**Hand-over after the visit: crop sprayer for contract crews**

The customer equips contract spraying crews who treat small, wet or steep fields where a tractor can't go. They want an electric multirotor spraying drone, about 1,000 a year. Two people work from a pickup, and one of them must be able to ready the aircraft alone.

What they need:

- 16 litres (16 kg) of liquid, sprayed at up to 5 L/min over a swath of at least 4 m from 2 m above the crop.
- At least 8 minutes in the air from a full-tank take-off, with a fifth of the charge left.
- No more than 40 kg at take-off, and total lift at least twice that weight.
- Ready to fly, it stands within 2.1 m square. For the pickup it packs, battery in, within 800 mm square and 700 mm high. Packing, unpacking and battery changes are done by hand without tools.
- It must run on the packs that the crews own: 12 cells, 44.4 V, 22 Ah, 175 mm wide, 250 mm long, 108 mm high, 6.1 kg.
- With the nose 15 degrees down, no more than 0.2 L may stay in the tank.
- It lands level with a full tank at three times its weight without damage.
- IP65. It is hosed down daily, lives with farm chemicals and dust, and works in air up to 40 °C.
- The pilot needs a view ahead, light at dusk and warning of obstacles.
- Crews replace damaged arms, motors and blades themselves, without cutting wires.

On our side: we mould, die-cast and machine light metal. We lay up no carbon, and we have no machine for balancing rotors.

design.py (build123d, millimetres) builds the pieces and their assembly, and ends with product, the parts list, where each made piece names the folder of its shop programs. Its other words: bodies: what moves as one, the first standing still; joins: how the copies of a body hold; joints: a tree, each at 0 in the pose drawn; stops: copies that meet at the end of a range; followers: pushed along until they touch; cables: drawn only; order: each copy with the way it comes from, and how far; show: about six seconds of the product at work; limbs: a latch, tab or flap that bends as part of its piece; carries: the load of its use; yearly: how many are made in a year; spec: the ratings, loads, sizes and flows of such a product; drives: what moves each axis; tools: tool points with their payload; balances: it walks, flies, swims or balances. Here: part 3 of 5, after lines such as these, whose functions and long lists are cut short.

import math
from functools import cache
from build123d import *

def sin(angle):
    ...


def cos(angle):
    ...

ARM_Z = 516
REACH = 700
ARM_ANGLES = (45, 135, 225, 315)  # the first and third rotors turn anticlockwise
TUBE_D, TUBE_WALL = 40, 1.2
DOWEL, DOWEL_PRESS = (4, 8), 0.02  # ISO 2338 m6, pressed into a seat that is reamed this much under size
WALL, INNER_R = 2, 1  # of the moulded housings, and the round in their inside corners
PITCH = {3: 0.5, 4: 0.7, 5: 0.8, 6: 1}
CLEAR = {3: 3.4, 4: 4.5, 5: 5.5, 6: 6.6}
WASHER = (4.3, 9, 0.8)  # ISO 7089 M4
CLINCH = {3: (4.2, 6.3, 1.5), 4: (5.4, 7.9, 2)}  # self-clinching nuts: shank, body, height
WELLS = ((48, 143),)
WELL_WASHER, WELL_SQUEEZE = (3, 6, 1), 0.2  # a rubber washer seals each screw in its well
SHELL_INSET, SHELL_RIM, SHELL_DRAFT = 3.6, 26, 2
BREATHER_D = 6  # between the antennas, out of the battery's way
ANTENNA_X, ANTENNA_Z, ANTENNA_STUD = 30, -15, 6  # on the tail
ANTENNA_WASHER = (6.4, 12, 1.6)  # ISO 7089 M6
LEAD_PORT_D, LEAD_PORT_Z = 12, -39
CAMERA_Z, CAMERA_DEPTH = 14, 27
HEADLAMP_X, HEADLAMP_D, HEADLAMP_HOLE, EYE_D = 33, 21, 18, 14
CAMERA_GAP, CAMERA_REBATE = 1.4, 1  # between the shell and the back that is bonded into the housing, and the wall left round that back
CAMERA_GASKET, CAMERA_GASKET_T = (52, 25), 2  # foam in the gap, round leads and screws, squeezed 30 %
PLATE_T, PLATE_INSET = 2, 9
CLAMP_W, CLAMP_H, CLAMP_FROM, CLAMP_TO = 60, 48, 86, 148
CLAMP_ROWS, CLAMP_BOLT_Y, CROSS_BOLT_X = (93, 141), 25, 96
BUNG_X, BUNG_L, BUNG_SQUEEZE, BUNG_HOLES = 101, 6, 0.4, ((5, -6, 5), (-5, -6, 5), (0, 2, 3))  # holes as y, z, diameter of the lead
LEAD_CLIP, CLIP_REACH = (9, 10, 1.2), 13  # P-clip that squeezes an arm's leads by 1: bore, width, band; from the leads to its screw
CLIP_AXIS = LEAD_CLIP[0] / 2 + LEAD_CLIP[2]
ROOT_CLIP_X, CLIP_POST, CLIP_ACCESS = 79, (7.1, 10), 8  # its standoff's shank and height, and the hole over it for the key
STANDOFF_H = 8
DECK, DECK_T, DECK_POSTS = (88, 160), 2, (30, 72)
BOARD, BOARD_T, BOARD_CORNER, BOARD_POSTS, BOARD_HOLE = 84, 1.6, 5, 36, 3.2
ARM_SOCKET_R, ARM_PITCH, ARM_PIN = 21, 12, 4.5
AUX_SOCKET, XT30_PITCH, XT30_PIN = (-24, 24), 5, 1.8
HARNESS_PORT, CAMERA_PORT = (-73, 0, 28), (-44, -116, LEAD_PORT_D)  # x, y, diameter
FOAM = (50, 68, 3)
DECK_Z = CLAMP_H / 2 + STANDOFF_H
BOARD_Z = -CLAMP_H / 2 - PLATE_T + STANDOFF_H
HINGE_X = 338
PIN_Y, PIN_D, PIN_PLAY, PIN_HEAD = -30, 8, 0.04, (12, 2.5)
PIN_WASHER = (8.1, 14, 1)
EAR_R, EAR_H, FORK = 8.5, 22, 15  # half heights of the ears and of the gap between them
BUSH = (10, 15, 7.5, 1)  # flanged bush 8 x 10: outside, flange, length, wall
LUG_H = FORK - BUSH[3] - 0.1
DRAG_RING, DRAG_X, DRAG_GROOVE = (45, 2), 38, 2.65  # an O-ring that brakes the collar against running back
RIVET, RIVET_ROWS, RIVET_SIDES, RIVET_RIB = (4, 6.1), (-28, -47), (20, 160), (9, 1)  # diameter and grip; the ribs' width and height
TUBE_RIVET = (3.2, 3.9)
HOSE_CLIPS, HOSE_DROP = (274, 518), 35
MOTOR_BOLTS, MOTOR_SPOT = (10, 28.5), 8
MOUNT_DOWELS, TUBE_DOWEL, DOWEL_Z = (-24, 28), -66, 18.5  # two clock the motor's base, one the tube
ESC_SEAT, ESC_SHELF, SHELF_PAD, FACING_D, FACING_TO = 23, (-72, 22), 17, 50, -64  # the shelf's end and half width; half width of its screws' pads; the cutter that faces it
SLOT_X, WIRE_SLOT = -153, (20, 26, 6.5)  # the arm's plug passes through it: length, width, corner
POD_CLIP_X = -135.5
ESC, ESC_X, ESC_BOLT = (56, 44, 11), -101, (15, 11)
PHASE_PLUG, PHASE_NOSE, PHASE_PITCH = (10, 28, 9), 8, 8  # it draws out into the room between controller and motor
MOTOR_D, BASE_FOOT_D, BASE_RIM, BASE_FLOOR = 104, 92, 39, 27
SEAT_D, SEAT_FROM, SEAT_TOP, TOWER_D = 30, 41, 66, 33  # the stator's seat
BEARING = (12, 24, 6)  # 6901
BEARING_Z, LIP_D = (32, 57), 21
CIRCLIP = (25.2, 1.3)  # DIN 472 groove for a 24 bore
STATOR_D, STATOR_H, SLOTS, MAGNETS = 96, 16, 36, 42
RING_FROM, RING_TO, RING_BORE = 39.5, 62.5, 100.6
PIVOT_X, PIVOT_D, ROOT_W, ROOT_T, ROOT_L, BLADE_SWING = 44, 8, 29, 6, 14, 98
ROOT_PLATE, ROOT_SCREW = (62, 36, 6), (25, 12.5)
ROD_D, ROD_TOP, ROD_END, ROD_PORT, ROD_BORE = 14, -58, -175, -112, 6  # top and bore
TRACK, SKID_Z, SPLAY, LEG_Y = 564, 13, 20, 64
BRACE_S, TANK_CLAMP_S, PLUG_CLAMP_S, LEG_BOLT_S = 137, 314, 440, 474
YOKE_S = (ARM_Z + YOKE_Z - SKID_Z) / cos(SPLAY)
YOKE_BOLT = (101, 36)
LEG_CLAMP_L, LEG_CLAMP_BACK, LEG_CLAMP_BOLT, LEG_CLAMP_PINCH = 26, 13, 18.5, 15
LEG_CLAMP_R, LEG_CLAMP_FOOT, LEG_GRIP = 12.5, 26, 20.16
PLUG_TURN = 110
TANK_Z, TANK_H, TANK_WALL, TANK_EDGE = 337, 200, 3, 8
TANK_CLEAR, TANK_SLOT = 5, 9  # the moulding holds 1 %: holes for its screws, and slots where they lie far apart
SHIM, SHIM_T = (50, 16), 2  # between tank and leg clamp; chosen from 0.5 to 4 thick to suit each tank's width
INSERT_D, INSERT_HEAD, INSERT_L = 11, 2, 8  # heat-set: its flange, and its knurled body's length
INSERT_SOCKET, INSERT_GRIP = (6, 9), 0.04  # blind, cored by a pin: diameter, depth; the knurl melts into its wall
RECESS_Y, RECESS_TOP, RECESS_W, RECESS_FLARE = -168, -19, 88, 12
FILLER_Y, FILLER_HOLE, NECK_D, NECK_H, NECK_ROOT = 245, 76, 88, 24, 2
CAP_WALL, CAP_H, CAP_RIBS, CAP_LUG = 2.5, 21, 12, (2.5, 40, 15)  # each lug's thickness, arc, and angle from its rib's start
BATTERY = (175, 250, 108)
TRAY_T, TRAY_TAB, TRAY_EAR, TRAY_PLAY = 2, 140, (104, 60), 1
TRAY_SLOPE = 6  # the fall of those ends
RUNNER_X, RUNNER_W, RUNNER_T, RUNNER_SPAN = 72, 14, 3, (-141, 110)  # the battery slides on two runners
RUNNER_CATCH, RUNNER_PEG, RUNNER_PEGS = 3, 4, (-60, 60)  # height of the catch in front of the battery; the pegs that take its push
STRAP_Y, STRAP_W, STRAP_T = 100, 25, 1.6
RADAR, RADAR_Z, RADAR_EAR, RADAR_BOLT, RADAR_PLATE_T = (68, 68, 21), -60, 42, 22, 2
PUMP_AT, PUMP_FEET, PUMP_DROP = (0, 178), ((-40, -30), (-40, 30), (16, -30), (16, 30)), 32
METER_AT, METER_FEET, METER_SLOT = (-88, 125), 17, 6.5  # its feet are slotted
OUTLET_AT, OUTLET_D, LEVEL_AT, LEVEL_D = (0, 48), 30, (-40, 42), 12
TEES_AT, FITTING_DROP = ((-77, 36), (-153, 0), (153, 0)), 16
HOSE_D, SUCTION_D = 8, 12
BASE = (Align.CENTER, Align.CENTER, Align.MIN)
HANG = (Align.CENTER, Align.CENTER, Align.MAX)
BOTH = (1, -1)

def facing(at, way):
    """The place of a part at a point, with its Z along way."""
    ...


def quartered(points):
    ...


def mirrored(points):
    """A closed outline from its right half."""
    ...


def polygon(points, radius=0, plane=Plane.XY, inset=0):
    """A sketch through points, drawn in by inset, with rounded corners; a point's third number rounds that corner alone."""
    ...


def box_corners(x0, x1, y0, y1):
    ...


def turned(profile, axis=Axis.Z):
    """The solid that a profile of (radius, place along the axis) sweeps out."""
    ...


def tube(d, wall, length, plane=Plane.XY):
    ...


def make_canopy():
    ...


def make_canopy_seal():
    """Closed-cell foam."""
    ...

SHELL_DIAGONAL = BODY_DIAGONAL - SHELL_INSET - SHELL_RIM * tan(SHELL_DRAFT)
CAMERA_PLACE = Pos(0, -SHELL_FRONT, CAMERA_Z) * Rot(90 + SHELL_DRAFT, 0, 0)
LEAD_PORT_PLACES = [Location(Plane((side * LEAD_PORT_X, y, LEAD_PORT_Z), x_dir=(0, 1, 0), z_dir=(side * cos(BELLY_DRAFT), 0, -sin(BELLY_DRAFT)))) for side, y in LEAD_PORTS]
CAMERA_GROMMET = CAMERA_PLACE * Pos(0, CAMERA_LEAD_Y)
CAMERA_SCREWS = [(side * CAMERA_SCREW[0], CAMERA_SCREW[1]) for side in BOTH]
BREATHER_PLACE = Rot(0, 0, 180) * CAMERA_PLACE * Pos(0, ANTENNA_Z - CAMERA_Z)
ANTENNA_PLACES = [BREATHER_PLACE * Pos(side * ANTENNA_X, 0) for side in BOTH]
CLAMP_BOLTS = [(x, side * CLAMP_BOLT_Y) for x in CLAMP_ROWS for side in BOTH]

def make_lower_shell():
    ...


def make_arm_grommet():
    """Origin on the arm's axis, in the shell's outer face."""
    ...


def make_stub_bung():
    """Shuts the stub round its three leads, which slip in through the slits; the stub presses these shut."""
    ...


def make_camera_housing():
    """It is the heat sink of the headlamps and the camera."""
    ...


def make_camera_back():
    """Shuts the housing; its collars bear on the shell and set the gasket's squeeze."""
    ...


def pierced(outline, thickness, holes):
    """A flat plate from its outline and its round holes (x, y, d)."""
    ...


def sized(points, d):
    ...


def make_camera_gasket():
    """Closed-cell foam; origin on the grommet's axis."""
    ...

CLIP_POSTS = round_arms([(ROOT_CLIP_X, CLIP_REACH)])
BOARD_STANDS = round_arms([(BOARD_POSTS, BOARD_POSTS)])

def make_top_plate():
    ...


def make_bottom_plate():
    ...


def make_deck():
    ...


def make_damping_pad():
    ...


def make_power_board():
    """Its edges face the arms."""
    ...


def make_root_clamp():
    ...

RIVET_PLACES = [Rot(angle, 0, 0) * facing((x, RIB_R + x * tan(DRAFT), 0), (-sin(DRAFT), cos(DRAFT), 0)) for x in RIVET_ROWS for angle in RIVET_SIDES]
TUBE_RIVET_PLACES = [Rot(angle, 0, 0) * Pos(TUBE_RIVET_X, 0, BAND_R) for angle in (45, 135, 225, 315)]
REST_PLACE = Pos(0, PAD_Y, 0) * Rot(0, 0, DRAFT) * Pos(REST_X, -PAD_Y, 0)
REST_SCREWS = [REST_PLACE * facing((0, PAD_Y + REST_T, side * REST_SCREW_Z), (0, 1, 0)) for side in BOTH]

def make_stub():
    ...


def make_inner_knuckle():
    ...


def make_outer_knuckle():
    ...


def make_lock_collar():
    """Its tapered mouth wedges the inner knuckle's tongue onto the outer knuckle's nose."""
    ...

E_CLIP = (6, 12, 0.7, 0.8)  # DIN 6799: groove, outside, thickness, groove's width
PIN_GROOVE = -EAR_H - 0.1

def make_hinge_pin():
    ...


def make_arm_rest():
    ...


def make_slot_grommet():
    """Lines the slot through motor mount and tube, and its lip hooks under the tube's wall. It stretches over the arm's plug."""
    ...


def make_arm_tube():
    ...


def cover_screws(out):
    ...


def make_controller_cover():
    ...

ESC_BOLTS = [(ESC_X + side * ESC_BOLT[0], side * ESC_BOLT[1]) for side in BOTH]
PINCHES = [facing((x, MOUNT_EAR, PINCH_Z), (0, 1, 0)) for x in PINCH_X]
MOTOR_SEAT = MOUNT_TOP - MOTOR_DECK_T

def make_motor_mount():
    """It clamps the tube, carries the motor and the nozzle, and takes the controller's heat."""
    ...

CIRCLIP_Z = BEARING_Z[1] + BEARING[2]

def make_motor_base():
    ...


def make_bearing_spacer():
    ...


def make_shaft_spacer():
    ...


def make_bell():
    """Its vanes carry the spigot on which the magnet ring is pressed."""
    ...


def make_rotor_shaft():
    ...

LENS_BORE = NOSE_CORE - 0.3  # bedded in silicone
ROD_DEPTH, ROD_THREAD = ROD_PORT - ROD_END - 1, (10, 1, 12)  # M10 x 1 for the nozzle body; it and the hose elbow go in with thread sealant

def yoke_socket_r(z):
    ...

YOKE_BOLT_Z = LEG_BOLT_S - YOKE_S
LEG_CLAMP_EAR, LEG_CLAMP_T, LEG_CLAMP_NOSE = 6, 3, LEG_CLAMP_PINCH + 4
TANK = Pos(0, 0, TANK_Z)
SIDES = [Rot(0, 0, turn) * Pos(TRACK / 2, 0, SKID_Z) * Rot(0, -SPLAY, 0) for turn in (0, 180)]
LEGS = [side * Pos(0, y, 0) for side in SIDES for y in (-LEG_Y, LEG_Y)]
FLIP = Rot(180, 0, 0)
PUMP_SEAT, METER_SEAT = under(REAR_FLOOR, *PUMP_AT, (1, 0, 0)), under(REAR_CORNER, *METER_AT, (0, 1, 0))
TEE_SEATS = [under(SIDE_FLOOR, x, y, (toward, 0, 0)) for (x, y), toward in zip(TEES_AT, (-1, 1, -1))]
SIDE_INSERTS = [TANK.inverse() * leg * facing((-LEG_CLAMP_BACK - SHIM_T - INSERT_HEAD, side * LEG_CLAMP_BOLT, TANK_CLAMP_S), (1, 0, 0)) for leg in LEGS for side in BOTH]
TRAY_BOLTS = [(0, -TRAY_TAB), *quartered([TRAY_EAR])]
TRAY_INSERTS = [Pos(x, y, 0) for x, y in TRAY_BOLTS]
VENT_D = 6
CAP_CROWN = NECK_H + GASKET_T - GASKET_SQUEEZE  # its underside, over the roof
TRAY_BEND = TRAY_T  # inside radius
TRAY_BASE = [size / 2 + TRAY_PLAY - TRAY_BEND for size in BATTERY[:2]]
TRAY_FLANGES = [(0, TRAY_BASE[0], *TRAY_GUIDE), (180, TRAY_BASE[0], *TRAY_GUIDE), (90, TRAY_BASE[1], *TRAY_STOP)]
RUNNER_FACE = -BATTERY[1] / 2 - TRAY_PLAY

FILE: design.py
def tray_base():
    """Its slots point at its middle, so that the tank may be larger or smaller."""
    w, l = TRAY_BASE
    with BuildSketch() as outline:
        x, y = TRAY_EAR
        ears = [p for middle in (-y, y) for p in ((w, middle - 14), (x + 8, middle - 9, 5), (x + 8, middle + 9, 5), (w, middle + 14))]
        inner = RUNNER_X - RUNNER_W / 2 - 2
        tongue = [(inner, -l, 4), (inner, RUNNER_SPAN[0], 4), (w, RUNNER_SPAN[0], 4)]
        add(polygon(mirrored([(16, -TRAY_TAB - 10, 5), (34, -l), *tongue, *ears, (w, l, 4)])))
        with GridLocations(0, 76, 1, 3):
            RectangleRounded(2 * inner, 60, 10, mode=Mode.SUBTRACT)
        for x, y in TRAY_BOLTS:
            with Locations((x, y)):
                SlotOverall(TANK_SLOT, TANK_CLEAR, rotation=math.degrees(math.atan2(y, x)), mode=Mode.SUBTRACT)
        with Locations(*[(side * RUNNER_X, y) for side in BOTH for y in RUNNER_PEGS]):
            Circle(CLEAR[RUNNER_PEG] / 2, mode=Mode.SUBTRACT)
    return outline.sketch


def flange_outline(start, end, high, run):
    """A flange's face as (place along its edge, height)."""
    return [(start, 0), (end, 0), (end, high - TRAY_SLOPE), (end - run, high), (start + run, high), (start, high - TRAY_SLOPE)]


def make_battery_tray():
    """The battery slides in from the front, between the guides, which centre it, up to the stop."""
    r, t = TRAY_BEND, TRAY_T
    with BuildPart() as tray:
        extrude(tray_base(), t)
        for turn, edge, start, end, high, run in TRAY_FLANGES:
            with BuildPart(mode=Mode.PRIVATE) as flange:
                with BuildSketch(Plane.XZ.offset(-end)):
                    with BuildLine():
                        RadiusArc((edge, 0), (edge + r + t, r + t), -r - t)
                        Polyline((edge + r + t, r + t), (edge + r + t, high), (edge + r, high), (edge + r, r + t))
                        RadiusArc((edge + r, r + t), (edge, t), r)
                        Line((edge, t), (edge, 0))
                    make_face()
                extrude(amount=end - start)
                extrude(polygon(flange_outline(start, end, high, run), plane=Plane.YZ), edge + r + t, mode=Mode.INTERSECT)
            add(flange.part.rotate(Axis.Z, turn))
    return tray.part


def runner_core():
    """Hollows the catch."""
    with BuildPart() as core:
        with BuildSketch():
            with Locations((0, RUNNER_FACE - 4.8)):
                RectangleRounded(RUNNER_W - 2 * WALL, 6, 1.5)
        extrude(amount=RUNNER_CATCH - 0.4, taper=8)
    return core.part


def make_battery_runner():
    """The battery rides up its ramp and drops behind the catch, where the straps keep it; its handle lifts it out again."""
    front, back = RUNNER_SPAN
    face, crest = RUNNER_FACE, RUNNER_T + RUNNER_CATCH
    profile = [(back, 0), (back, RUNNER_T), (face, RUNNER_T, 0.5), (face - 1.5, crest, 1), (face - 4, crest, 4), (front, RUNNER_T / 2), (front, 0)]
    with BuildPart() as runner:
        extrude(polygon(box_corners(-RUNNER_W / 2, RUNNER_W / 2, front, back), 2), crest, taper=2)
        extrude(polygon(profile, plane=Plane.YZ), RUNNER_W, both=True, mode=Mode.INTERSECT)
        add(runner_core(), mode=Mode.SUBTRACT)
        with Locations(*[(0, y) for y in RUNNER_PEGS]):
            Cone(RUNNER_PEG / 2 - 0.1, RUNNER_PEG / 2, TRAY_T, align=HANG)
    return runner.part


def make_radar_plate():
    w, h = RADAR[0] / 2, RADAR[1] / 2
    outline = polygon(mirrored([(w - 2, -h + 2), (RADAR_EAR + 7, 0), (w - 2, h - 2)]), 5)
    return pierced(outline, RADAR_PLATE_T, [*sized([(-RADAR_EAR, 0), (RADAR_EAR, 0)], TANK_CLEAR), *sized([(0, -RADAR_BOLT), (0, RADAR_BOLT)], CLEAR[3])])


# ---------------------------------------------------------------- Standard parts

HEADS = {
    "ISO4762": {3: (5.5, 3, 2.5), 4: (7, 4, 3), 5: (8.5, 5, 4)},  # head, its height, key
    "ISO7380": {3: (5.7, 1.65, 2), 4: (7.6, 2.2, 2.5), 5: (9.5, 2.75, 3)},
    "TAPPING": {2.9: (5.5, 2.4, 2), 3.5: (6.6, 2.9, 2.5)},
}
LOCK_NUTS = {4: (7, 3.2, 5), 6: (10, 5.2, 7)}  # ISO 10511: flats, hexagon's height, whole height


def make_screw(kind, d, length):
    across, high, key = HEADS[kind][d]
    r, tip = across / 2, 0.8 * d if kind == "TAPPING" else 0.12 * d
    with BuildPart() as screw:
        with BuildSketch(Plane.XZ):
            with BuildLine():
                shank = [(0, high), (0, -length), (max(d / 2 - tip, 0.3), -length), (d / 2, tip - length), (d / 2, 0), (r, 0)]
                if kind == "ISO4762":
                    Polyline(*shank, (r, 0.9 * high), (r - 0.1 * high, high), close=True)
                else:
                    rim = (0.15 if kind == "ISO7380" else 0.5) * high
                    Polyline((0.42 * r, high), *shank, (r, rim))
                    ThreePointArc((r, rim), (0.77 * r, rim + 0.62 * (high - rim)), (0.42 * r, high))
            make_face()
        revolve(axis=Axis.Z)
        with BuildSketch(Plane.XY.offset(high)):
            if kind == "TAPPING":
                Rectangle(key + 0.6, 0.7)
                Rectangle(0.7, key + 0.6)
            else:
                RegularPolygon(key / 2, 6, major_radius=False)
        extrude(amount=-0.6 * high, mode=Mode.SUBTRACT)
    return screw.part


# Shoulder screws: shoulder, its length, thread, its length, neck, its length, head, its height, key
PIVOT_BOLT, ROD_SCREW = (PIVOT_D, 16, 6, 11, 4.6, 2.6, 13, 2.5, 3), (4, ROOT_PLATE[2], 3, 7, 2.2, 1.5, 7, 3, 2)


def make_shoulder_screw(d, length, size, threaded, neck, neck_l, head, high, key):
    """Origin under its head."""
    end, lead = -length - threaded, 0.6 * PITCH[size]
    shank = [(d / 2, 0), (d / 2, -length), (neck / 2, -length), (neck / 2, -length - neck_l), (size / 2, -length - neck_l), (size / 2, end + lead), (size / 2 - lead, end), (0, end)]
    with BuildPart() as screw:
        add(turned([(0, high), (head / 2 - 0.4, high), (head / 2, high - 0.4), (head / 2, 0), *shank]))
        with BuildSketch(Plane.XY.offset(high)):
            RegularPolygon(key / 2, 6, major_radius=False)
        extrude(amount=-0.6 * high, mode=Mode.SUBTRACT)
    return screw.part


def make_lock_nut(d):
    flats, hexagon, high = LOCK_NUTS[d]
    with BuildPart() as nut:
        with BuildSketch():
            RegularPolygon(flats / 2, 6, major_radius=False)
        extrude(amount=hexagon)
        add(turned([(0, hexagon), (0.47 * flats, hexagon), (0.47 * flats, high - 0.6), (0.4 * flats, high), (0, high)]))
        Cylinder(d / 2, high, align=BASE, mode=Mode.SUBTRACT)
    return nut.part


def make_washer(bore, outside, thickness):
    return tube(outside, (outside - bore) / 2, thickness)


def make_clinch_nut(d):
    shank, body, high = CLINCH[d]
    return turned([(d / 2, -0.9), (shank / 2, -0.9), (shank / 2, 0), (body / 2, 0), (body / 2, high), (d / 2, high)])


def make_standoff():
    return make_washer(3, CLINCH[3][0], STANDOFF_H)


def make_clip_post():
    return make_washer(4, *CLIP_POST)


def make_lead_clip():
    """Origin under its screw; the leads run along X. Its two legs are drawn as one"""
    bore, width, band = LEAD_CLIP
    with BuildPart() as clip:
        with BuildSketch(Plane.YZ):
            add(polygon(box_corners(-CLIP_REACH, width / 2, 0, 2 * band)))
            with Locations((-CLIP_REACH, CLIP_AXIS)):
                Circle(bore / 2 + band)
                Circle(bore / 2, mode=Mode.SUBTRACT)
        extrude(amount=width / 2, both=True)
        fillet(clip.edges().filter_by(Axis.Z).group_by(Axis.Y)[-1], 0.4 * width)
        Cylinder(2.2, 2 * band, align=BASE, mode=Mode.SUBTRACT)
    return clip.part


def make_tank_insert():
    """Origin under its flange."""
    r = (INSERT_SOCKET[0] + INSERT_GRIP) / 2
    return turned([(2, INSERT_HEAD), (INSERT_D / 2, INSERT_HEAD), (INSERT_D / 2, 0), (r, 0), (r, 1 - INSERT_L), (r - 0.3, -INSERT_L), (2, -INSERT_L)])


def make_rivet(d, grip):
    r, high = d / 2, 0.32 * d
    head = [(0, 0.3 * high), (0.6 * r, 0.3 * high), (0.6 * r, high), (1.35 * r, 0.8 * high), (2 * r, 0.35 * high), (2 * r, 0)]
    return turned([*head, (r, 0), (r, -grip), (1.45 * r, -grip - 0.6 * r), (1.1 * r, -grip - 1.7 * r), (0, -grip - d)])


def make_dowel():
    with BuildPart() as dowel:
        Cylinder(DOWEL[0] / 2, DOWEL[1], align=BASE)
        chamfer(dowel.edges().filter_by(GeomType.CIRCLE), 0.4)
    return dowel.part


def make_drag_ring():
    with BuildPart() as ring:
        Torus(sum(DRAG_RING) / 2, DRAG_RING[1] / 2)
    return ring.part


def make_antenna_nut():
    with BuildPart() as nut:
        with BuildSketch():
            RegularPolygon(5, 6, major_radius=False)
            Circle(ANTENNA_STUD / 2, mode=Mode.SUBTRACT)
        extrude(amount=3)
    return nut.part


def make_hinge_bush():
    outside, flange, length, wall = BUSH
    return turned([(PIN_D / 2, wall - length), (outside / 2 - 0.2, wall - length), (outside / 2, wall - length + 0.6), (outside / 2, 0), (flange / 2, 0), (flange / 2, wall), (PIN_D / 2, wall)])


def make_e_clip():
    with BuildPart() as clip:
        with BuildSketch():
            Circle(E_CLIP[1] / 2)
            Circle(E_CLIP[0] / 2, mode=Mode.SUBTRACT)
            add(polygon([(0, -2.4), (8, -3.4), (8, 3.4), (0, 2.4)]), mode=Mode.SUBTRACT)
        extrude(amount=E_CLIP[2])
    return clip.part


def make_circlip():
    outer = CIRCLIP[0] / 2
    with BuildPart() as ring:
        with BuildSketch():
            Circle(outer)
            with Locations((0, -0.5)):
                Circle(outer - 2.1, mode=Mode.SUBTRACT)
            with Locations((-4.3, -9.4), (4.3, -9.4)):
                Circle(1.9)
                Circle(1, mode=Mode.SUBTRACT)
            Rectangle(5.2, 2 * outer, align=(Align.CENTER, Align.MAX), mode=Mode.SUBTRACT)
        extrude(amount=1.2)
    return ring.part


def make_bearing_inner():
    return make_washer(BEARING[0], 15.8, BEARING[2])


def make_bearing_outer():
    r, w = BEARING[1] / 2, BEARING[2]
    return turned([(r, 0), (r, w), (r - 1.9, w), (r - 1.9, w - 0.3), (7.95, w - 0.3), (7.95, 0.3), (r - 1.9, 0.3), (r - 1.9, 0)])


POWER_LEAD, THIN_LEAD, SIGNAL_LEAD, TRIPLE_PITCH = 7, 3, 2.4, 3


def make_grommet(lead_d, count=1):
    """It closes on its leads, which lie in a row along X."""
    r = LEAD_PORT_D / 2
    with BuildPart() as grommet:
        add(turned([(0, 2), (r + 1.4, 2), (r + 2, 1.2), (r + 2, 0), (r, 0), (r, -WALL), (r + 1, -WALL), (r + 1, -WALL - 0.6), (r, -WALL - 2), (0, -WALL - 2)]))
        with GridLocations(TRIPLE_PITCH, 0, count, 1):
            Cylinder(lead_d / 2, 10, mode=Mode.SUBTRACT)
    return grommet.part


def make_breather():
    r = BREATHER_D / 2
    return turned([(0, -WALL - 2), (r - 0.5, -WALL - 2), (r + 0.6, -WALL - 0.5), (r + 0.6, -WALL), (r, -WALL), (r, 0), (6, 0), (6, 2), (5, 3), (0, 3)])


def make_hose_clip():
    with BuildPart() as clip:
        with BuildSketch(Plane.YZ):
            Circle(TUBE_D / 2 + 2)
            with Locations((0, -HOSE_DROP)):
                Circle(HOSE_D / 2 + 2.2)
            Rectangle(4, HOSE_DROP, align=(Align.CENTER, Align.MAX))
            Circle(TUBE_D / 2, mode=Mode.SUBTRACT)
            with Locations((0, -HOSE_DROP)):
                Circle(HOSE_D / 2 + 0.5, mode=Mode.SUBTRACT)
        extrude(amount=3, both=True)
    return clip.part


# ---------------------------------------------------------------- Bought units


def block(length, width, height, radius, at=(0, 0, 0)):
    """A case with rounded corners that stands on at."""
    with BuildPart() as case:
        with BuildSketch(Plane(at)):
            RectangleRounded(length, width, radius)
        extrude(amount=height)
    return case.part


WINDING = 2.5

def make_stator():
    r = STATOR_D / 2
    with BuildPart() as stator:
        with BuildSketch(Plane.XY.offset(SEAT_FROM)):
            Circle(r)
            with PolarLocations(r - 3, SLOTS, start_angle=180 / SLOTS):
                Rectangle(8, 1.4, mode=Mode.SUBTRACT)
            Circle(r - 16, mode=Mode.SUBTRACT)
            Circle(SEAT_D / 2 + 3)
            with PolarLocations(r / 2, 6):
                Rectangle(20, 4)
            Circle(SEAT_D / 2, mode=Mode.SUBTRACT)
        extrude(amount=STATOR_H)
        with Locations((0, 0, SEAT_FROM + STATOR_H / 2)):
            with PolarLocations(r - 7, SLOTS):
                Box(10, 5.6, STATOR_H + 2 * WINDING)
    return stator.part


def make_magnet_ring():
    with BuildPart() as ring:
        add(tube(MOTOR_D, (MOTOR_D - RING_BORE) / 2, RING_TO - RING_FROM, Plane.XY.offset(RING_FROM)))
        with BuildSketch(Plane.XY.offset(SEAT_FROM)):
            with PolarLocations(RING_BORE / 2 - 0.7, MAGNETS):
                Rectangle(2.2, 6)
        extrude(amount=STATOR_H)
    return ring.part


ESC_IN, ESC_OUT, ESC_Z = ESC_X - ESC[0] / 2, ESC_X + ESC[0] / 2, ESC_SEAT + ESC[2] / 2
LAMP_PORT = (-9, ESC_SEAT + 4)  # y, z


def phase_key(tight=0):
    w, h = PHASE_PLUG[1] / 2 - 1.5 + tight, PHASE_PLUG[2] / 2 - 1
    return polygon([(w, ESC_Z - h), (w, ESC_Z + h), (2 - w, ESC_Z + h), (-w, ESC_Z + h - 2), (-w, ESC_Z - h)], plane=Plane.YZ.offset(ESC_OUT))


def make_speed_controller():
    """Its supply and signal leads are potted in; motor and lamp plug into it."""
    with BuildPart() as unit:
        add(block(*ESC, 3, (ESC_X, 0, ESC_SEAT)))
        with Locations(*[(x, y, ESC_SEAT) for x, y in ESC_BOLTS]):
            Cylinder(CLEAR[3] / 2, ESC[2], align=BASE, mode=Mode.SUBTRACT)
        with Locations((ESC_X, 0, ESC_SEAT + ESC[2])):
            Box(20, 30, 1, mode=Mode.SUBTRACT)
        extrude(phase_key(), -PHASE_NOSE, mode=Mode.SUBTRACT)
        with Locations((ESC_IN, *LAMP_PORT)):
            Box(6, 6, 4, mode=Mode.SUBTRACT)
    return unit.part


def make_phase_plug():
    length, _, height = PHASE_PLUG
    with BuildPart() as plug:
        add(block(*PHASE_PLUG, 1, (ESC_OUT + length / 2, 0, ESC_Z - height / 2)))
        extrude(phase_key(PLUG_GRIP / 2), -PHASE_NOSE)
    return plug.part


def make_pod_lamp():
    r = LENS_BORE - 1.85
    with BuildPart() as lamp:
        add(turned([(0, -3), (r, -3), (r, 0), (0, 0)], Axis.X))
        with Locations(Plane.YZ):
            with PolarLocations(9, 6):
                Box(5, 5, 1.6, align=BASE)
    return lamp.part


NOZZLE_TOP, VALVE_Z, NOZZLE_CAP_Z = ROD_END + 10, -198, -219


def make_nozzle_body():
    with BuildPart() as body:
        add(turned([(0, NOZZLE_TOP), (ROD_THREAD[0] / 2, NOZZLE_TOP), (ROD_THREAD[0] / 2, ROD_END), (9, ROD_END), (11, ROD_END - 2), (11, ROD_END - 7), (7.5, ROD_END - 8), (7.5, NOZZLE_CAP_Z - 6), (0, NOZZLE_CAP_Z - 6)]))
        with Locations((0, 0, VALVE_Z)):
            add(turned([(0, 8), (8, 8), (10, 4), (10, -13), (13, -13), (13, -27), (11, -29), (6, -29), (6, -33), (0, -33)], Axis.X))
        with Locations(Plane.YZ.offset(-20) * Pos(0, VALVE_Z)):
            with PolarLocations(13, 6):
                Box(3, 2, 13)
        with Locations((0, 0, NOZZLE_TOP)):
            Cylinder(2.5, 64, align=HANG, mode=Mode.SUBTRACT)
    return body.part


def make_nozzle_cap():
    z = NOZZLE_CAP_Z
    with BuildPart() as cap:
        add(turned([(7.5, z), (12, z), (12.5, z - 2), (12.5, z - 12), (10, z - 19), (4.5, z - 19), (3.5, z - 23), (0.7, z - 23), (0.7, z - 18), (2.5, z - 16), (2.5, z - 6), (7.5, z - 6)]))
        with Locations((0, 0, z - 13)):
            with PolarLocations(12.5, 2, start_angle=90):
                Box(6, 2.5, 16)
        with Locations((0, 0, z - 23)):
            Box(1, 10, 2.4, mode=Mode.SUBTRACT)
    return cap.part


BARB_PLACE = Pos(-ROD_D / 2, 0, ROD_PORT)
BARB_WAY, BARB_ROOT, BARB_L, BARB_THREAD = Vector(-sin(12), 0, cos(12)), Vector(-7, 0, 0), 16, 5


def make_hose_barb():
    """A swivel elbow; its union nut clamps the hose on the barb."""
    with BuildPart() as barb:
        add(turned([(0, BARB_THREAD), (2.5, BARB_THREAD), (2.5, 0), (4, 0), (4, -11.5), (0, -11.5)], Axis.X))
        with Locations(facing(BARB_ROOT, BARB_WAY)):
            add(turned([(0, 0), (3, 0), (3, 6), (5, 6), (5, BARB_L - 1), (4.3, BARB_L), (0, BARB_L)]))
            Cylinder(1.4, BARB_L, align=BASE, mode=Mode.SUBTRACT)
        add(turned([(0, BARB_THREAD), (1.5, BARB_THREAD), (1.5, -9), (0, -9)], Axis.X), mode=Mode.SUBTRACT)
    return barb.part


HEADLAMP_BACK, CAMERA_BACK = CAMERA_DEPTH - 10, CAMERA_DEPTH - 16


def make_headlamp():
    r, body = HEADLAMP_D / 2, HEADLAMP_HOLE / 2 - 0.1
    return turned([(0, HEADLAMP_BACK), (body, HEADLAMP_BACK), (body, CAMERA_DEPTH), (r, CAMERA_DEPTH), (r, CAMERA_DEPTH + 0.6), (r - 3, CAMERA_DEPTH + 1.2), (0, CAMERA_DEPTH + 1.5)])


def make_camera():
    with BuildPart() as camera:
        add(block(19, 19, CAMERA_DEPTH - WALL - CAMERA_BACK, 2, (0, 0, CAMERA_BACK)))
        add(turned([(0, CAMERA_DEPTH - WALL), (EYE_D / 2 - 0.1, CAMERA_DEPTH - WALL), (EYE_D / 2 - 0.1, CAMERA_DEPTH + 3), (4.5, CAMERA_DEPTH + 3), (4, CAMERA_DEPTH + 2), (0, CAMERA_DEPTH + 2.8)]))
    return camera.part


def module(size, ports, fan=0):
    """A cased board; ports are keyed sockets as (x, y, width) in its sides."""
    with BuildPart() as case:
        add(block(*size, 4))
        chamfer(case.edges().group_by(Axis.Z)[-1], 1.2)
        for x, y, width in ports:
            with Locations(Pos(x, y, size[2] / 2) * Rot(0, 0, 90 * (abs(x) == size[0] / 2))):
                Box(width, 6, 5, mode=Mode.SUBTRACT)
        if fan:
            with BuildSketch(Plane.XY.offset(size[2])):
                Circle(fan / 2)
                Circle(fan / 6, mode=Mode.SUBTRACT)
                with PolarLocations(fan / 3, 7):
                    Rectangle(fan / 2, 2, rotation=25, mode=Mode.SUBTRACT)
            extrude(amount=-4, mode=Mode.SUBTRACT)
    return case.part


# Electronics under the canopy
PILOT, POWER_MODULE, BUS_HUB, RADIO, RECEIVER = (54, 72, 17), (28, 40, 12), (30, 56, 12), (54, 44, 17), (50, 13)
HUB_PORTS = (0, -14, -7, 7, 14)  # flight controller, radar, level sensor, flow meter, pump; 12 V comes in at its end
COAX_X = 14
POWER_MODULE_AT, BUS_HUB_AT, RADIO_AT, RECEIVER_AT = (88, 0), (-88, 0), (0, -116), (0, 120)


def make_flight_controller():
    x, y = PILOT[0] / 2, PILOT[1] / 2
    return module(PILOT, [*((side * x, along, 8) for side in BOTH for along in (-24, 0, 24)), (0, -y, 10), (0, y, 10)])


def make_power_module():
    return module(POWER_MODULE, [*((-POWER_MODULE[0] / 2, along, 8) for along in (-10, 0)), *((0, end * POWER_MODULE[1] / 2, 8) for end in BOTH)])


def make_bus_hub():
    return module(BUS_HUB, [*((BUS_HUB[0] / 2, along, 6) for along in HUB_PORTS), (0, BUS_HUB[1] / 2, 8)])


def make_radio():
    return module(RADIO, [(0, RADIO[1] / 2, 10), *((side * RADIO[0] / 2, 0, 10) for side in BOTH), *((side * COAX_X, RADIO[1] / 2, 5) for side in BOTH)], fan=32)


ANTENNA_L, ANTENNA_OUT, ANTENNA_IN = 85, 13, WALL + 6


def make_antenna():
    """A dipole on an elbow; origin on the shell's wall, hanging toward -Y."""
    with BuildPart() as antenna:
        add(turned([(0, -ANTENNA_IN), (ANTENNA_STUD / 2, -ANTENNA_IN), (ANTENNA_STUD / 2, 0), (5.5, 0), (5.5, 6), (4.5, 7), (4.5, ANTENNA_OUT + 5.5, 2), (0, ANTENNA_OUT + 5.5)]))
        with Locations(facing((0, 0, ANTENNA_OUT), (0, -1, 0))):
            add(turned([(0, 0), (4, 0), (4, 25), (3, ANTENNA_L, 2), (0, ANTENNA_L)]))
    return antenna.part


def make_satellite_receiver():
    with BuildPart() as puck:
        Cylinder(RECEIVER[0] / 2, RECEIVER[1], align=BASE)
        fillet(puck.edges().group_by(Axis.Z)[-1], 5)
    return puck.part


ARM_SOCKET, ARM_PLUG_L, ARM_PLUG_DEPTH, PLUG_GRIP = (27, 24, 12), 14, 10, 0.04
ARM_SOCKET_MOUTH = ARM_SOCKET[0] - 2.5


def make_arm_socket():
    """Origin between its pins, mouth toward +X."""
    with BuildPart() as socket:
        add(block(*ARM_SOCKET, 1.5, (ARM_SOCKET_MOUTH - ARM_SOCKET[0] / 2, 0, 0)))
        extrude(arm_plug_key(), -ARM_PLUG_DEPTH, mode=Mode.SUBTRACT)
    return socket.part


def arm_plug_key(tight=0):
    """The chamfered side, -Y, is the minus pole."""
    w, h = ARM_SOCKET[1] / 2 - 1.5 + tight, ARM_SOCKET[2] - 1.2
    return polygon([(w, 1.2), (w, h), (2.5 - w, h), (-w, h - 2.5), (-w, 3.7), (2.5 - w, 1.2)], plane=Plane.YZ.offset(ARM_SOCKET_MOUTH))


def make_arm_plug():
    with BuildPart() as plug:
        add(block(ARM_PLUG_L, *ARM_SOCKET[1:], 1.5, (ARM_SOCKET_MOUTH + ARM_PLUG_L / 2, 0, 0)))
        extrude(arm_plug_key(PLUG_GRIP / 2), -ARM_PLUG_DEPTH)
    return plug.part


XT30 = (10.2, 5.2, 9)


def make_aux_socket():
    with BuildPart() as socket:
        add(block(*XT30, 1))
        add(block(8.6, 3.6, 5, 1, (0, 0, XT30[2] - 5)), mode=Mode.SUBTRACT)
    return socket.part


def make_aux_plug():
    with BuildPart() as plug:
        add(block(XT30[0], XT30[1], 7, 1, (0, 0, XT30[2])))
        add(block(8.6 + PLUG_GRIP, 3.6, 5, 1, (0, 0, XT30[2] - 5)))
    return plug.part


MAIN_PLUG, MAIN_NOSE, MAIN_PITCH, MAIN_SOCKET_H, MAIN_FLANGE = (20, 36, 40), (15, 31, 12), 18, 28, 6
MAIN_X = -LEG_CLAMP_BACK - MAIN_FLANGE - MAIN_PLUG[0] / 2 + 2


def make_battery_socket():
    """Anti-spark socket on the back of a leg clamp, mouth downward."""
    with BuildPart() as socket:
        add(block(MAIN_FLANGE, 2 * LEG_CLAMP_BOLT + 9, 14, 1.5, (-LEG_CLAMP_BACK - MAIN_FLANGE / 2, 0, -7)))
        add(block(*MAIN_PLUG[:2], MAIN_SOCKET_H, 4, (MAIN_X, 0, -MAIN_SOCKET_H / 2)))
        add(block(*MAIN_NOSE, 3, (MAIN_X, 0, -MAIN_SOCKET_H / 2)), mode=Mode.SUBTRACT)
        with Locations(*[facing((-LEG_CLAMP_BACK, side * LEG_CLAMP_BOLT, 0), (-1, 0, 0)) for side in BOTH]):
            Cylinder(2, MAIN_FLANGE, align=BASE, mode=Mode.SUBTRACT)
    return socket.part


def make_battery_plug():
    top = -MAIN_SOCKET_H / 2
    with BuildPart() as plug:
        add(block(*MAIN_PLUG, 4, (MAIN_X, 0, top - MAIN_PLUG[2])))
        chamfer(plug.edges().group_by(Axis.Z)[0], 3)
        add(block(MAIN_NOSE[0], MAIN_NOSE[1] + PLUG_GRIP, MAIN_NOSE[2], 3, (MAIN_X, 0, top)))
        with Locations(*[(MAIN_X - MAIN_PLUG[0] / 2, 0, top - down) for down in (14, 20, 26)]):
            Box(1.6, 16, 2, mode=Mode.SUBTRACT)
    return plug.part


BATTERY_BOOT = (112, -BATTERY[1] / 2 - 7, 60)  # where its leads leave


def make_battery():
    w, l, h = BATTERY
    front = Plane.XZ.offset(l / 2)
    with BuildPart() as pack:
        extrude(polygon(box_corners(-w / 2, w / 2, 0, h), 7, front), -l)
        with BuildSketch(front):
            with Locations((0, h / 2)):
                Rectangle(108, h - 8)
                with GridLocations(w, 0, 2, 1):  # a bumper is left standing on each side
                    Rectangle(24, h)
        extrude(amount=-2, mode=Mode.SUBTRACT)
        with BuildSketch(front.offset(-2)):  # the two panels
            with Locations((0, 88), (0, 20)):
                RectangleRounded(76, 28, 3)
                with GridLocations(0, 40, 1, 2):  # their waists
                    RegularPolygon(14, 6, mode=Mode.SUBTRACT)
        extrude(amount=1)
        with BuildSketch(front.offset(-1)):  # button and charge lamps
            with Locations((-18, 88)):
                Circle(7)
            with Locations(*[(x, 88) for x in (2, 12, 22, 32)]):
                Circle(2)
        extrude(amount=1)
        with BuildSketch(Plane.XY.offset(42)):  # the carrying strap
            with BuildLine():
                ThreePointArc((-w / 2 + 8, -l / 2), (0, -l / 2 - 14), (w / 2 - 8, -l / 2))
                ThreePointArc((-w / 2 + 24, -l / 2), (0, -l / 2 - 11), (w / 2 - 24, -l / 2))
                Line((-w / 2 + 8, -l / 2), (-w / 2 + 24, -l / 2))
                Line((w / 2 - 8, -l / 2), (w / 2 - 24, -l / 2))
            make_face()
        extrude(amount=26)
        add(block(38, 16, 28, 3, (BATTERY_BOOT[0] - 19, BATTERY_BOOT[1], BATTERY_BOOT[2] - 14)))
        with Locations(*[(0, -l / 2, z) for z in (0, h)]):
            Cylinder(9, 10, rotation=(90, 0, 0), mode=Mode.SUBTRACT)
    return pack.part


def make_strap():
    """Round the battery and the tray, which the inserts' flanges hold off the tank's roof."""
    w, h, under = BATTERY[0] / 2, BATTERY[2], -TRAY_T - RUNNER_T
    with BuildPart() as strap:
        with BuildSketch(Plane.XZ) as loop:
            add(polygon(box_corners(-w - STRAP_T, w + STRAP_T, under - STRAP_T, h + STRAP_T)))
            fillet(loop.vertices().group_by(Axis.Y)[-1], 7 + STRAP_T)
            with BuildSketch(mode=Mode.SUBTRACT) as inside:
                add(polygon(box_corners(-w, w, under, h)))
                fillet(inside.vertices().group_by(Axis.Y)[-1], 7)
        extrude(amount=STRAP_W / 2, both=True)
        with Locations(*[(side * (w + STRAP_T + 2), 0, h / 2) for side in BOTH]):  # buckle and doubled end
            Box(4, STRAP_W, 70)
    return strap.part


RADAR_SOCKET = (0, 46, 15.5)


def make_radar():
    """It looks along Z; its socket is on top."""
    with BuildPart() as radar:
        add(block(*RADAR, 6))
        chamfer(radar.edges().group_by(Axis.Z)[-1], 2)
        extrude(polygon(mirrored([(18, RADAR[1] / 2 - 3), (11, RADAR[1] / 2 + 4)]), 2, Plane.XY.offset(8)), RADAR[2] - 9)
        with Locations(facing((0, RADAR[1] / 2 - 2, RADAR_SOCKET[2]), (0, 1, 0))):
            Cylinder(4.5, 7, align=BASE)
            Cylinder(3, RADAR_SOCKET[1] - RADAR[1] / 2 + 2, align=BASE)
        with Locations(*[facing((x, y, RADAR[2] / 2), (x, 0, 0)) for x, y in quartered([(RADAR[0] / 2, 25)])]):  # the heads of its case's screws
            Cylinder(2.5, 2.5, align=BASE)
        with Locations((0, -RADAR_BOLT), (0, RADAR_BOLT)):
            Cylinder(1.5, 7, align=BASE, mode=Mode.SUBTRACT)
    return radar.part


FOOT_T, PUMP_PORT, PUMP_END = 4, 34, -97


def pump_rotor(play=0):
    shaft, drum = 4 + play, 15 + play
    with BuildPart() as rotor:
        add(turned([(0, PUMP_END), (shaft, PUMP_END), (shaft, -84 - play), (drum, -84 - play), (drum, -48 + play), (shaft, -48 + play), (shaft, 14 + play), (0, 14 + play)], Axis.X))
        with Locations((0, 0 if play else 1.5, 0)):  # the eccentric
            Cylinder(11 + (1.5 + play) * bool(play), 9 + 2 * play, rotation=(0, 90, 0))
    return rotor.part


def make_pump_rotor():
    return pump_rotor()


def make_pump():
    """Origin on its shaft, in the head; the motor lies toward -X, the inlet toward +Y."""
    top, ports = PUMP_DROP - INSERT_HEAD, PUMP_DROP - FITTING_DROP
    with BuildPart() as pump:
        ribs = [p for x in range(PUMP_END + 3, -50, 6) for p in ((23, x), (25, x), (25, x + 3), (23, x + 3))]
        add(turned([(0, PUMP_END), (21, PUMP_END), *ribs, (23, -44), (0, -44)], Axis.X))
        extrude(polygon(box_corners(-24, 24, -25, 25), 6, Plane.YZ.offset(-44)), 66)
        with BuildSketch(Plane.XY.offset(top)):
            with Locations(*[(x, 0) for x, y in PUMP_FEET if y > 0]):
                SlotCenterToCenter(2 * PUMP_FEET[1][1], 12, rotation=90)
        extrude(amount=-FOOT_T)
        with Locations((-12, 0, top - 5)):
            Box(60, 20, 8)
        with Locations((0, 0, ports)):
            Cylinder(8.5, 2 * PUMP_PORT, rotation=(90, 0, 0))
            Cylinder(6, 29, rotation=(0, 90, 0), align=BASE)  # the bypass valve
        with Locations(*[(x, y, top) for x, y in PUMP_FEET]):
            Cylinder(TANK_CLEAR / 2, FOOT_T, align=HANG, mode=Mode.SUBTRACT)
        for side, d in ((1, SUCTION_D), (-1, HOSE_D)):
            with Locations(facing((0, side * PUMP_PORT, ports), (0, -side, 0))):
                Cylinder(d / 2 + 0.1, 14, align=BASE, mode=Mode.SUBTRACT)
        with Locations((0, 0, ports)):
            Cylinder(2.5, 2 * PUMP_PORT, rotation=(90, 0, 0), mode=Mode.SUBTRACT)
        add(pump_rotor(0.04), mode=Mode.SUBTRACT)
    return pump.part


METER_L = 40


def make_flow_meter():
    """Origin on its passage, which runs along Y."""
    top = FITTING_DROP - INSERT_HEAD
    with BuildPart() as meter:
        with BuildSketch(Plane.XY.offset(top)):
            SlotCenterToCenter(2 * METER_FEET, 12)
        extrude(amount=-FOOT_T)
        add(block(24, 26, top + 10, 5, (0, 0, -10)))
        Cylinder(7, METER_L, rotation=(90, 0, 0))
        Cylinder(HOSE_D / 2 + 0.1, METER_L, rotation=(90, 0, 0), mode=Mode.SUBTRACT)
        with BuildSketch(Plane.XY.offset(top)):
            with Locations((-METER_FEET, 0), (METER_FEET, 0)):
                SlotOverall(METER_SLOT, CLEAR[4])
        extrude(amount=-FOOT_T, mode=Mode.SUBTRACT)
    return meter.part


HOSE_TEE_ARM, HOSE_TEE_EYE = 16, 12


def make_hose_tee():
    """Push-in tee for 8 mm hose; origin under its eye, the run along X, the branch toward +Y."""
    top = FITTING_DROP - INSERT_HEAD
    with BuildPart() as tee:
        with Locations((0, HOSE_TEE_EYE - 2, top - FOOT_T)):
            Box(11, 2 * HOSE_TEE_EYE + 8, FOOT_T, align=BASE)
        for radius, mode in ((7, Mode.ADD), (HOSE_D / 2 + 0.1, Mode.SUBTRACT)):
            with Locations((0, HOSE_TEE_EYE, 0)):
                if mode == Mode.ADD:
                    Box(8, 8, top, align=BASE)
                Cylinder(radius, 2 * HOSE_TEE_ARM, rotation=(0, 90, 0), mode=mode)
                Cylinder(radius - 0.05, HOSE_TEE_ARM, rotation=(-90, 0, 0), align=BASE, mode=mode)
        Cylinder(CLEAR[4] / 2, top, align=BASE, mode=Mode.SUBTRACT)
    return tee.part


OUTLET_L, OUTLET_BORE, STRAINER_D = 30, 25, 20
DRAIN_THREAD, DRAIN_FROM, DRAIN_TO = (32, 2), -27, -36  # M32 x 2


def make_tank_outlet():
    """Origin under the tank, flush with its floor inside; the hose toward +X."""
    r = OUTLET_D / 2 - 0.1
    with BuildPart() as outlet:
        add(turned([(0, TANK_WALL), (r, TANK_WALL), (r, 0), (r + 7, 0), (r + 7, -3), (r + 3, -4), (r + 3, DRAIN_FROM), (DRAIN_THREAD[0] / 2, DRAIN_FROM), (DRAIN_THREAD[0] / 2, DRAIN_TO), (0, DRAIN_TO)]))
        with Locations(facing((0, 0, -FITTING_DROP), (1, 0, 0))):
            Cylinder(8.5, OUTLET_L, align=BASE)
            Cylinder(SUCTION_D / 2 + 0.1, OUTLET_L, align=BASE, mode=Mode.SUBTRACT)
        add(turned([(0, TANK_WALL), (STRAINER_D / 2 + 0.1, TANK_WALL), (STRAINER_D / 2 + 0.1, -4), (OUTLET_BORE / 2, -6), (OUTLET_BORE / 2, DRAIN_TO), (0, DRAIN_TO)]), mode=Mode.SUBTRACT)
    return outlet.part


def make_drain_cap():
    """It carries the strainer, which the liquid enters from above; the gauze on its windows isn't drawn."""
    r, thread_r = STRAINER_D / 2, DRAIN_THREAD[0] / 2
    with BuildPart() as cap:
        add(turned([(0, DRAIN_TO - 3), (thread_r + 3, DRAIN_TO - 3), (thread_r + 3, DRAIN_FROM - 1), (thread_r, DRAIN_FROM - 1), (thread_r, DRAIN_TO), (r, DRAIN_TO), (r, 0), (r - 1.5, 0), (r - 1.5, DRAIN_TO), (0, DRAIN_TO)]))
        with Locations((0, 0, DRAIN_TO - 3)):
            with PolarLocations(thread_r + 3, 8):
                Box(3, 3, 10, align=BASE)
        with Locations((0, 0, DRAIN_TO + 4)):
            with PolarLocations(r - 1, 6):
                Box(4, 7, 25, align=BASE, mode=Mode.SUBTRACT)
    return cap.part


def make_level_sensor():
    return turned([(0, 22), (3, 22), (LEVEL_D / 2 - 0.1, 16), (LEVEL_D / 2 - 0.1, 0), (10, 0), (10, -4), (6, -5), (6, -16), (0, -16)])


def make_vent():
    r = VENT_D / 2
    return turned([(1, -2), (r - 0.5, -2), (r + 0.7, -0.5), (r + 0.7, 0), (r, 0), (r, CAP_WALL), (7, CAP_WALL), (7, CAP_WALL + 4), (5, CAP_WALL + 6), (1, CAP_WALL + 6)])


# ---------------------------------------------------------------- Places

BODY = Pos(0, 0, ARM_Z)
ARMS = [BODY * Rot(0, 0, angle) for angle in ARM_ANGLES]
HINGES = [arm * Pos(HINGE_X, 0, 0) for arm in ARMS]
PODS = [arm * Pos(REACH, 0, 0) for arm in ARMS]
ROTORS = [pod * Rot(0, 0, 90) for pod in PODS]
PIVOTS = [Rot(0, 0, turn) * Pos(PIVOT_X, 0, 0) for turn in (0, 180)]
TOP, BOTTOM = CLAMP_H / 2 + PLATE_T, -CLAMP_H / 2 - PLATE_T
YOKES = [side * Pos(0, 0, YOKE_S) for side in SIDES]
BOARD_PLACE = BODY * Pos(0, 0, BOARD_Z) * Rot(0, 0, 45)
ARM_SOCKETS = [arm * Pos(ARM_SOCKET_R, 0, BOARD_Z + BOARD_T) for arm in ARMS]
AUX_SOCKETS = [BOARD_PLACE * Pos(side * AUX_SOCKET[0], side * AUX_SOCKET[1], BOARD_T) for side in BOTH]
PILOT_PLACE = BODY * Pos(0, 0, DECK_Z + DECK_T + FOAM[2])
SKID_TEES = [leg * Location(Plane((0, 0, 0), x_dir=(0, 1, 0), z_dir=(1, 0, 0))) for leg in LEGS]
BRACE_TEES = [leg * Location(Plane((0, 0, BRACE_S), x_dir=(0, 0, 1), z_dir=(-way, 0, 0))) for leg, way in zip(LEGS, BOTH * 2)]
HALVES = [Location(), Rot(0, 180, 0)]
LEG_CLAMPS = [*(leg * Pos(0, 0, TANK_CLAMP_S) for leg in LEGS), LEGS[0] * Pos(0, 0, PLUG_CLAMP_S) * Rot(0, 0, PLUG_TURN)]
LEG_BOLTS = [yoke * facing((0, side * LEG_Y, YOKE_BOLT_Z), (1, 0, 0)) for yoke in YOKES for side in (-1, 1)]
LEG_BOLT_SEAT = yoke_socket_r(YOKE_BOLT_Z + 3.5)
TRAY_PLACE = TANK * Pos(0, 0, INSERT_HEAD)
BATTERY_PLACE = TRAY_PLACE * Pos(0, 0, TRAY_T + RUNNER_T)
FILLER = TANK * Pos(0, FILLER_Y, 0)
CAP_PLACE = FILLER * Pos(0, 0, CAP_CROWN)
RADAR_PLACE = TANK * Pos(0, RECESS_Y - INSERT_HEAD, RADAR_Z) * Rot(90, 0, 0)
SUMP = TANK * Pos(0, 0, -TANK_H)
OUTLET_PLACE = SUMP * Pos(*OUTLET_AT)
PUMP_PLACE = TANK * PUMP_SEAT * Pos(0, 0, -PUMP_DROP)
METER_PLACE = TANK * METER_SEAT * Pos(0, 0, -FITTING_DROP)
HOSE_TEES = [TANK * place * Pos(0, 0, -FITTING_DROP) for place in TEE_SEATS]
LEG_DOWELS = [clamp * facing((0, LEG_CLAMP_R - DOWEL[1], 0), (0, 1, 0)) for clamp in LEG_CLAMPS[:4]]
SHIMS = [clamp * Location(Plane((-LEG_CLAMP_BACK, 0, 0), x_dir=(0, -1, 0), z_dir=(-1, 0, 0))) for clamp in LEG_CLAMPS[:4]]
LEAD_CLIPS = [*(pod * Pos(POD_CLIP_X, CLIP_REACH, ESC_SEAT) for pod in PODS), *(arm * Pos(ROOT_CLIP_X, CLIP_REACH, BOTTOM + CLIP_POST[1]) for arm in ARMS)]
HANGER_SEATS = [TANK * place * Pos(0, 0, INSERT_HEAD + SHIM_T + LEG_CLAMP_T) for place in SIDE_INSERTS]
TRAY_SEATS = [TANK * place * Pos(0, 0, INSERT_HEAD + TRAY_T) for place in TRAY_INSERTS]
POWER_GROMMETS, THIN_GROMMETS = LEAD_PORT_PLACES[:2], LEAD_PORT_PLACES[2::2]
TRIPLE_GROMMETS = [LEAD_PORT_PLACES[3], CAMERA_GROMMET, Pos(*CAMERA_PORT[:2], TOP) * Rot(0, 0, 90)]
# Of the four holes under each root clamp, one takes a yoke's screw
CLAMP_SCREWS = [arm * Pos(x, y, BOTTOM) * FLIP for arm, side in zip(ARMS, (-1, 1) * 2) for x, y in CLAMP_BOLTS if (x, y) != (CLAMP_ROWS[1], side * CLAMP_BOLT_Y)]

# Screws that go into metal without a lock nut take medium thread locker
# name: standard, diameter, length
SCREWS = {
    "Clamp screw": ("ISO7380", 4, 10), "Plate screw": ("ISO4762", 4, 10), "Root pinch screw": ("ISO4762", 4, 35), "Cross bolt": ("ISO4762", 4, 8),
    "Yoke screw": ("ISO4762", 4, 16), "Yoke bolt": ("ISO4762", 4, 12), "Leg bolt": ("ISO4762", 4, 35), "Tee screw": ("TAPPING", 3.5, 13),
    "Clamp pinch screw": ("ISO4762", 4, 12), "Tank screw": ("ISO7380", 4, 10), "Socket screw": ("ISO7380", 4, 8), "Radar screw": ("ISO7380", 3, 8),
    "Board screw": ("ISO4762", 3, 8), "Deck screw": ("ISO7380", 3, 8), "Canopy screw": ("ISO4762", 3, 8), "Camera screw": ("ISO7380", 3, 10),
    "Rest screw": ("ISO7380", 3, 10), "Controller screw": ("ISO7380", 3, 16), "Cover screw": ("ISO7380", 3, 6), "Mount pinch screw": ("ISO4762", 4, 16),
    "Motor screw": ("ISO4762", 4, 12), "Shaft screw": ("ISO7380", 5, 12), "Hub screw": ("ISO7380", 4, 12),
    "Yoke pinch screw": ("ISO4762", 4, 16), "Hanger screw": ("ISO7380", 4, 12), "Clip screw": ("ISO7380", 4, 8),
}


def each(frames, *places):
    return [frame * place for frame in frames for place in places]


def copies(piece, places):
    return [place * piece for place in places]


def screws(name, places):
    return copies(make_screw(*SCREWS[name]), places)


def spots(points, z, turn=Location()):
    return [Pos(x, y, z) * turn for x, y in points]


if __name__ == "__main__":
    assembly = Compound(children=[
        BODY * Pos(0, 0, BOTTOM) * make_bottom_plate(),  # Bottom plate-1
        BODY * Pos(0, 0, TOP - PLATE_T) * make_top_plate(),  # Top plate-1
        BODY * make_lower_shell(),  # Lower shell-1
        BODY * make_canopy(),  # Canopy-1
        BODY * Pos(0, 0, SHELL_RIM) * make_canopy_seal(),  # Canopy seal-1
        BODY * BREATHER_PLACE * make_breather(),  # Breather-1
        *copies(make_antenna(), each([BODY], *ANTENNA_PLACES)),  # Antenna
        *copies(make_washer(*ANTENNA_WASHER), each(each([BODY], *ANTENNA_PLACES), Pos(0, 0, -WALL) * FLIP)),  # Antenna washer
        *copies(make_antenna_nut(), each(each([BODY], *ANTENNA_PLACES), Pos(0, 0, -WALL - ANTENNA_WASHER[2]) * FLIP)),  # Antenna nut
        BODY * CAMERA_PLACE * make_camera_housing(),  # Camera housing-1
        BODY * CAMERA_PLACE * make_camera_back(),  # Camera back-1
        BODY * CAMERA_GROMMET * Pos(0, 0, CAMERA_GAP - CAMERA_GASKET_T) * make_camera_gasket(),  # Camera gasket-1
        BODY * CAMERA_PLACE * make_camera(),  # Camera-1
        *copies(make_headlamp(), each([BODY * CAMERA_PLACE], Pos(-HEADLAMP_X, 0), Pos(HEADLAMP_X, 0))),  # Headlamp
        *screws("Camera screw", each([BODY * CAMERA_PLACE], *spots(CAMERA_SCREWS, -WALL, FLIP))),  # Camera screw
        *copies(make_grommet(POWER_LEAD), each([BODY], *POWER_GROMMETS)),  # Lead grommet
        *copies(make_grommet(THIN_LEAD), each([BODY], *THIN_GROMMETS)),  # Thin lead grommet
        *copies(make_grommet(SIGNAL_LEAD, 3), each([BODY], *TRIPLE_GROMMETS)),  # Triple grommet
        *copies(make_arm_grommet(), each(ARMS, Pos(SHELL_DIAGONAL, 0, 0))),  # Arm grommet
        *copies(make_root_clamp(), ARMS),  # Root clamp
        *screws("Clamp screw", CLAMP_SCREWS),  # Clamp screw
        *screws("Plate screw", each(ARMS, *spots([(x, -CLAMP_BOLT_Y) for x in CLAMP_ROWS], TOP))),  # Plate screw
        *screws("Root pinch screw", each(ARMS, *spots([(x, CLAMP_BOLT_Y) for x in CLAMP_ROWS], TOP))),  # Root pinch screw
        *screws("Cross bolt", each(ARMS, Pos(CROSS_BOLT_X, 0, TOP))),  # Cross bolt
        *copies(make_clinch_nut(3), each([BODY], *spots(quartered(WELLS), TOP - PLATE_T, FLIP))),  # Canopy nut
        *copies(make_washer(*WELL_WASHER), each([BODY], *spots(quartered(WELLS), TOP + WALL))),  # Sealing washer
        *screws("Canopy screw", each([BODY], *spots(quartered(WELLS), TOP + WALL + WELL_WASHER[2] - WELL_SQUEEZE))),  # Canopy screw
        *copies(make_clinch_nut(4), each([BODY], *spots(quartered([YOKE_BOLT]), BOTTOM + PLATE_T))),  # Yoke nut
        *copies(make_standoff(), each([BODY], *spots(BOARD_STANDS, BOTTOM), *spots(quartered([DECK_POSTS]), TOP - PLATE_T))),  # Standoff
        *copies(make_clip_post(), each([BODY], *spots(CLIP_POSTS, BOTTOM))),  # Clip post
        *copies(make_lead_clip(), LEAD_CLIPS),  # Lead clip
        *copies(make_washer(*WASHER), each(LEAD_CLIPS, Pos(0, 0, 2 * LEAD_CLIP[2]))),  # Clip washer
        *screws("Clip screw", each(LEAD_CLIPS, Pos(0, 0, 2 * LEAD_CLIP[2] + WASHER[2]))),  # Clip screw
        BOARD_PLACE * make_power_board(),  # Power board-1
        *screws("Board screw", each([BODY], *spots(BOARD_STANDS, BOARD_Z + BOARD_T))),  # Board screw
        *copies(make_arm_socket(), ARM_SOCKETS),  # Arm socket
        *copies(make_arm_plug(), ARM_SOCKETS),  # Arm plug
        *copies(make_aux_socket(), AUX_SOCKETS),  # Aux socket
        *copies(make_aux_plug(), AUX_SOCKETS),  # Aux plug
        BODY * Pos(0, 0, DECK_Z) * make_deck(),  # Deck-1
        *screws("Deck screw", each([BODY], *spots(quartered([DECK_POSTS]), DECK_Z + DECK_T))),  # Deck screw
        BODY * Pos(0, 0, DECK_Z + DECK_T) * make_damping_pad(),  # Damping pad-1
        PILOT_PLACE * make_flight_controller(),  # Flight controller-1
        BODY * Pos(*POWER_MODULE_AT, TOP) * make_power_module(),  # Power module-1
        BODY * Pos(*BUS_HUB_AT, TOP) * make_bus_hub(),  # Bus hub-1
        BODY * Pos(*RADIO_AT, TOP) * make_radio(),  # Radio-1
        BODY * Pos(*RECEIVER_AT, TOP) * make_satellite_receiver(),  # Satellite receiver-1
        *copies(make_stub(), HINGES),  # Stub
        *copies(make_stub_bung(), each(ARMS, Location(Plane.YZ.offset(BUNG_X)))),  # Stub bung
        *copies(make_inner_knuckle(), HINGES),  # Inner knuckle
        *copies(make_rivet(*RIVET), each(HINGES, *RIVET_PLACES)),  # Rivet
        *copies(make_arm_rest(), each(HINGES, REST_PLACE)),  # Arm rest
        *screws("Rest screw", each(HINGES, *REST_SCREWS)),  # Rest screw
        *copies(make_hinge_pin(), each(HINGES, Pos(0, PIN_Y, 0))),  # Hinge pin
        *copies(make_washer(*PIN_WASHER), each(HINGES, Pos(0, PIN_Y, EAR_H))),  # Pin washer
        *copies(make_e_clip(), each(HINGES, Pos(0, PIN_Y, PIN_GROOVE - 0.75) * Rot(0, 0, 90))),  # Pin clip
        *copies(make_hinge_bush(), each(HINGES, Pos(0, PIN_Y, LUG_H), Pos(0, PIN_Y, -LUG_H) * FLIP)),  # Hinge bush
        *copies(make_outer_knuckle(), HINGES),  # Outer knuckle

        *copies(make_rivet(*TUBE_RIVET), each(HINGES, *TUBE_RIVET_PLACES)),  # Tube rivet
        *copies(make_drag_ring(), each(HINGES, Location(Plane.YZ.offset(DRAG_X + DRAG_GROOVE / 2)))),  # Drag ring
        *copies(make_lock_collar(), HINGES),  # Lock collar
        *copies(make_hose_clip(), each(ARMS, *[Pos(x, 0, 0) for x in HOSE_CLIPS])),  # Hose clip
        *copies(make_arm_tube(), PODS),  # Arm tube
        *copies(make_slot_grommet(), each(PODS, Pos(SLOT_X, 0, 0))),  # Slot grommet
        *copies(make_speed_controller(), PODS),  # Speed controller
        *copies(make_phase_plug(), PODS),  # Phase plug
        *screws("Controller screw", each(PODS, *spots(ESC_BOLTS, ESC_SEAT + ESC[2]))),  # Controller screw
        *copies(make_controller_cover(), PODS),  # Controller cover
        *screws("Cover screw", each(PODS, *cover_screws(WALL))),  # Cover screw
        *copies(make_motor_mount(), PODS),  # Motor mount
        *screws("Mount pinch screw", each(PODS, *PINCHES)),  # Mount pinch screw
        *copies(make_dowel(), [*each(PODS, Pos(TUBE_DOWEL, 0, ESC_SEAT - DOWEL[1]), *[Pos(x, 0, DOWEL_Z) for x in MOUNT_DOWELS]), *LEG_DOWELS]),  # Dowel
        *copies(make_motor_base(), PODS),  # Motor base
        *screws("Motor screw", each(PODS, *spots(quartered([MOTOR_BOLTS]), MOTOR_SEAT, FLIP))),  # Motor screw
        *copies(make_stator(), PODS),  # Stator
        *copies(make_bearing_outer(), each(PODS, *[Pos(0, 0, z) for z in BEARING_Z])),  # Bearing outer ring
        *copies(make_bearing_inner(), each(ROTORS, *[Pos(0, 0, z) for z in BEARING_Z])),  # Bearing inner ring
        *copies(make_bearing_spacer(), each(PODS, Pos(0, 0, BEARING_Z[0] + BEARING[2]))),  # Bearing spacer
        *copies(make_shaft_spacer(), each(ROTORS, Pos(0, 0, BEARING_Z[0] + BEARING[2]))),  # Shaft spacer
        *copies(make_circlip(), each(PODS, Pos(0, 0, CIRCLIP_Z + 0.05))),  # Circlip
        *copies(make_bell(), ROTORS),  # Bell
        *copies(make_magnet_ring(), ROTORS),  # Magnet ring
        *copies(make_rotor_shaft(), ROTORS),  # Rotor shaft
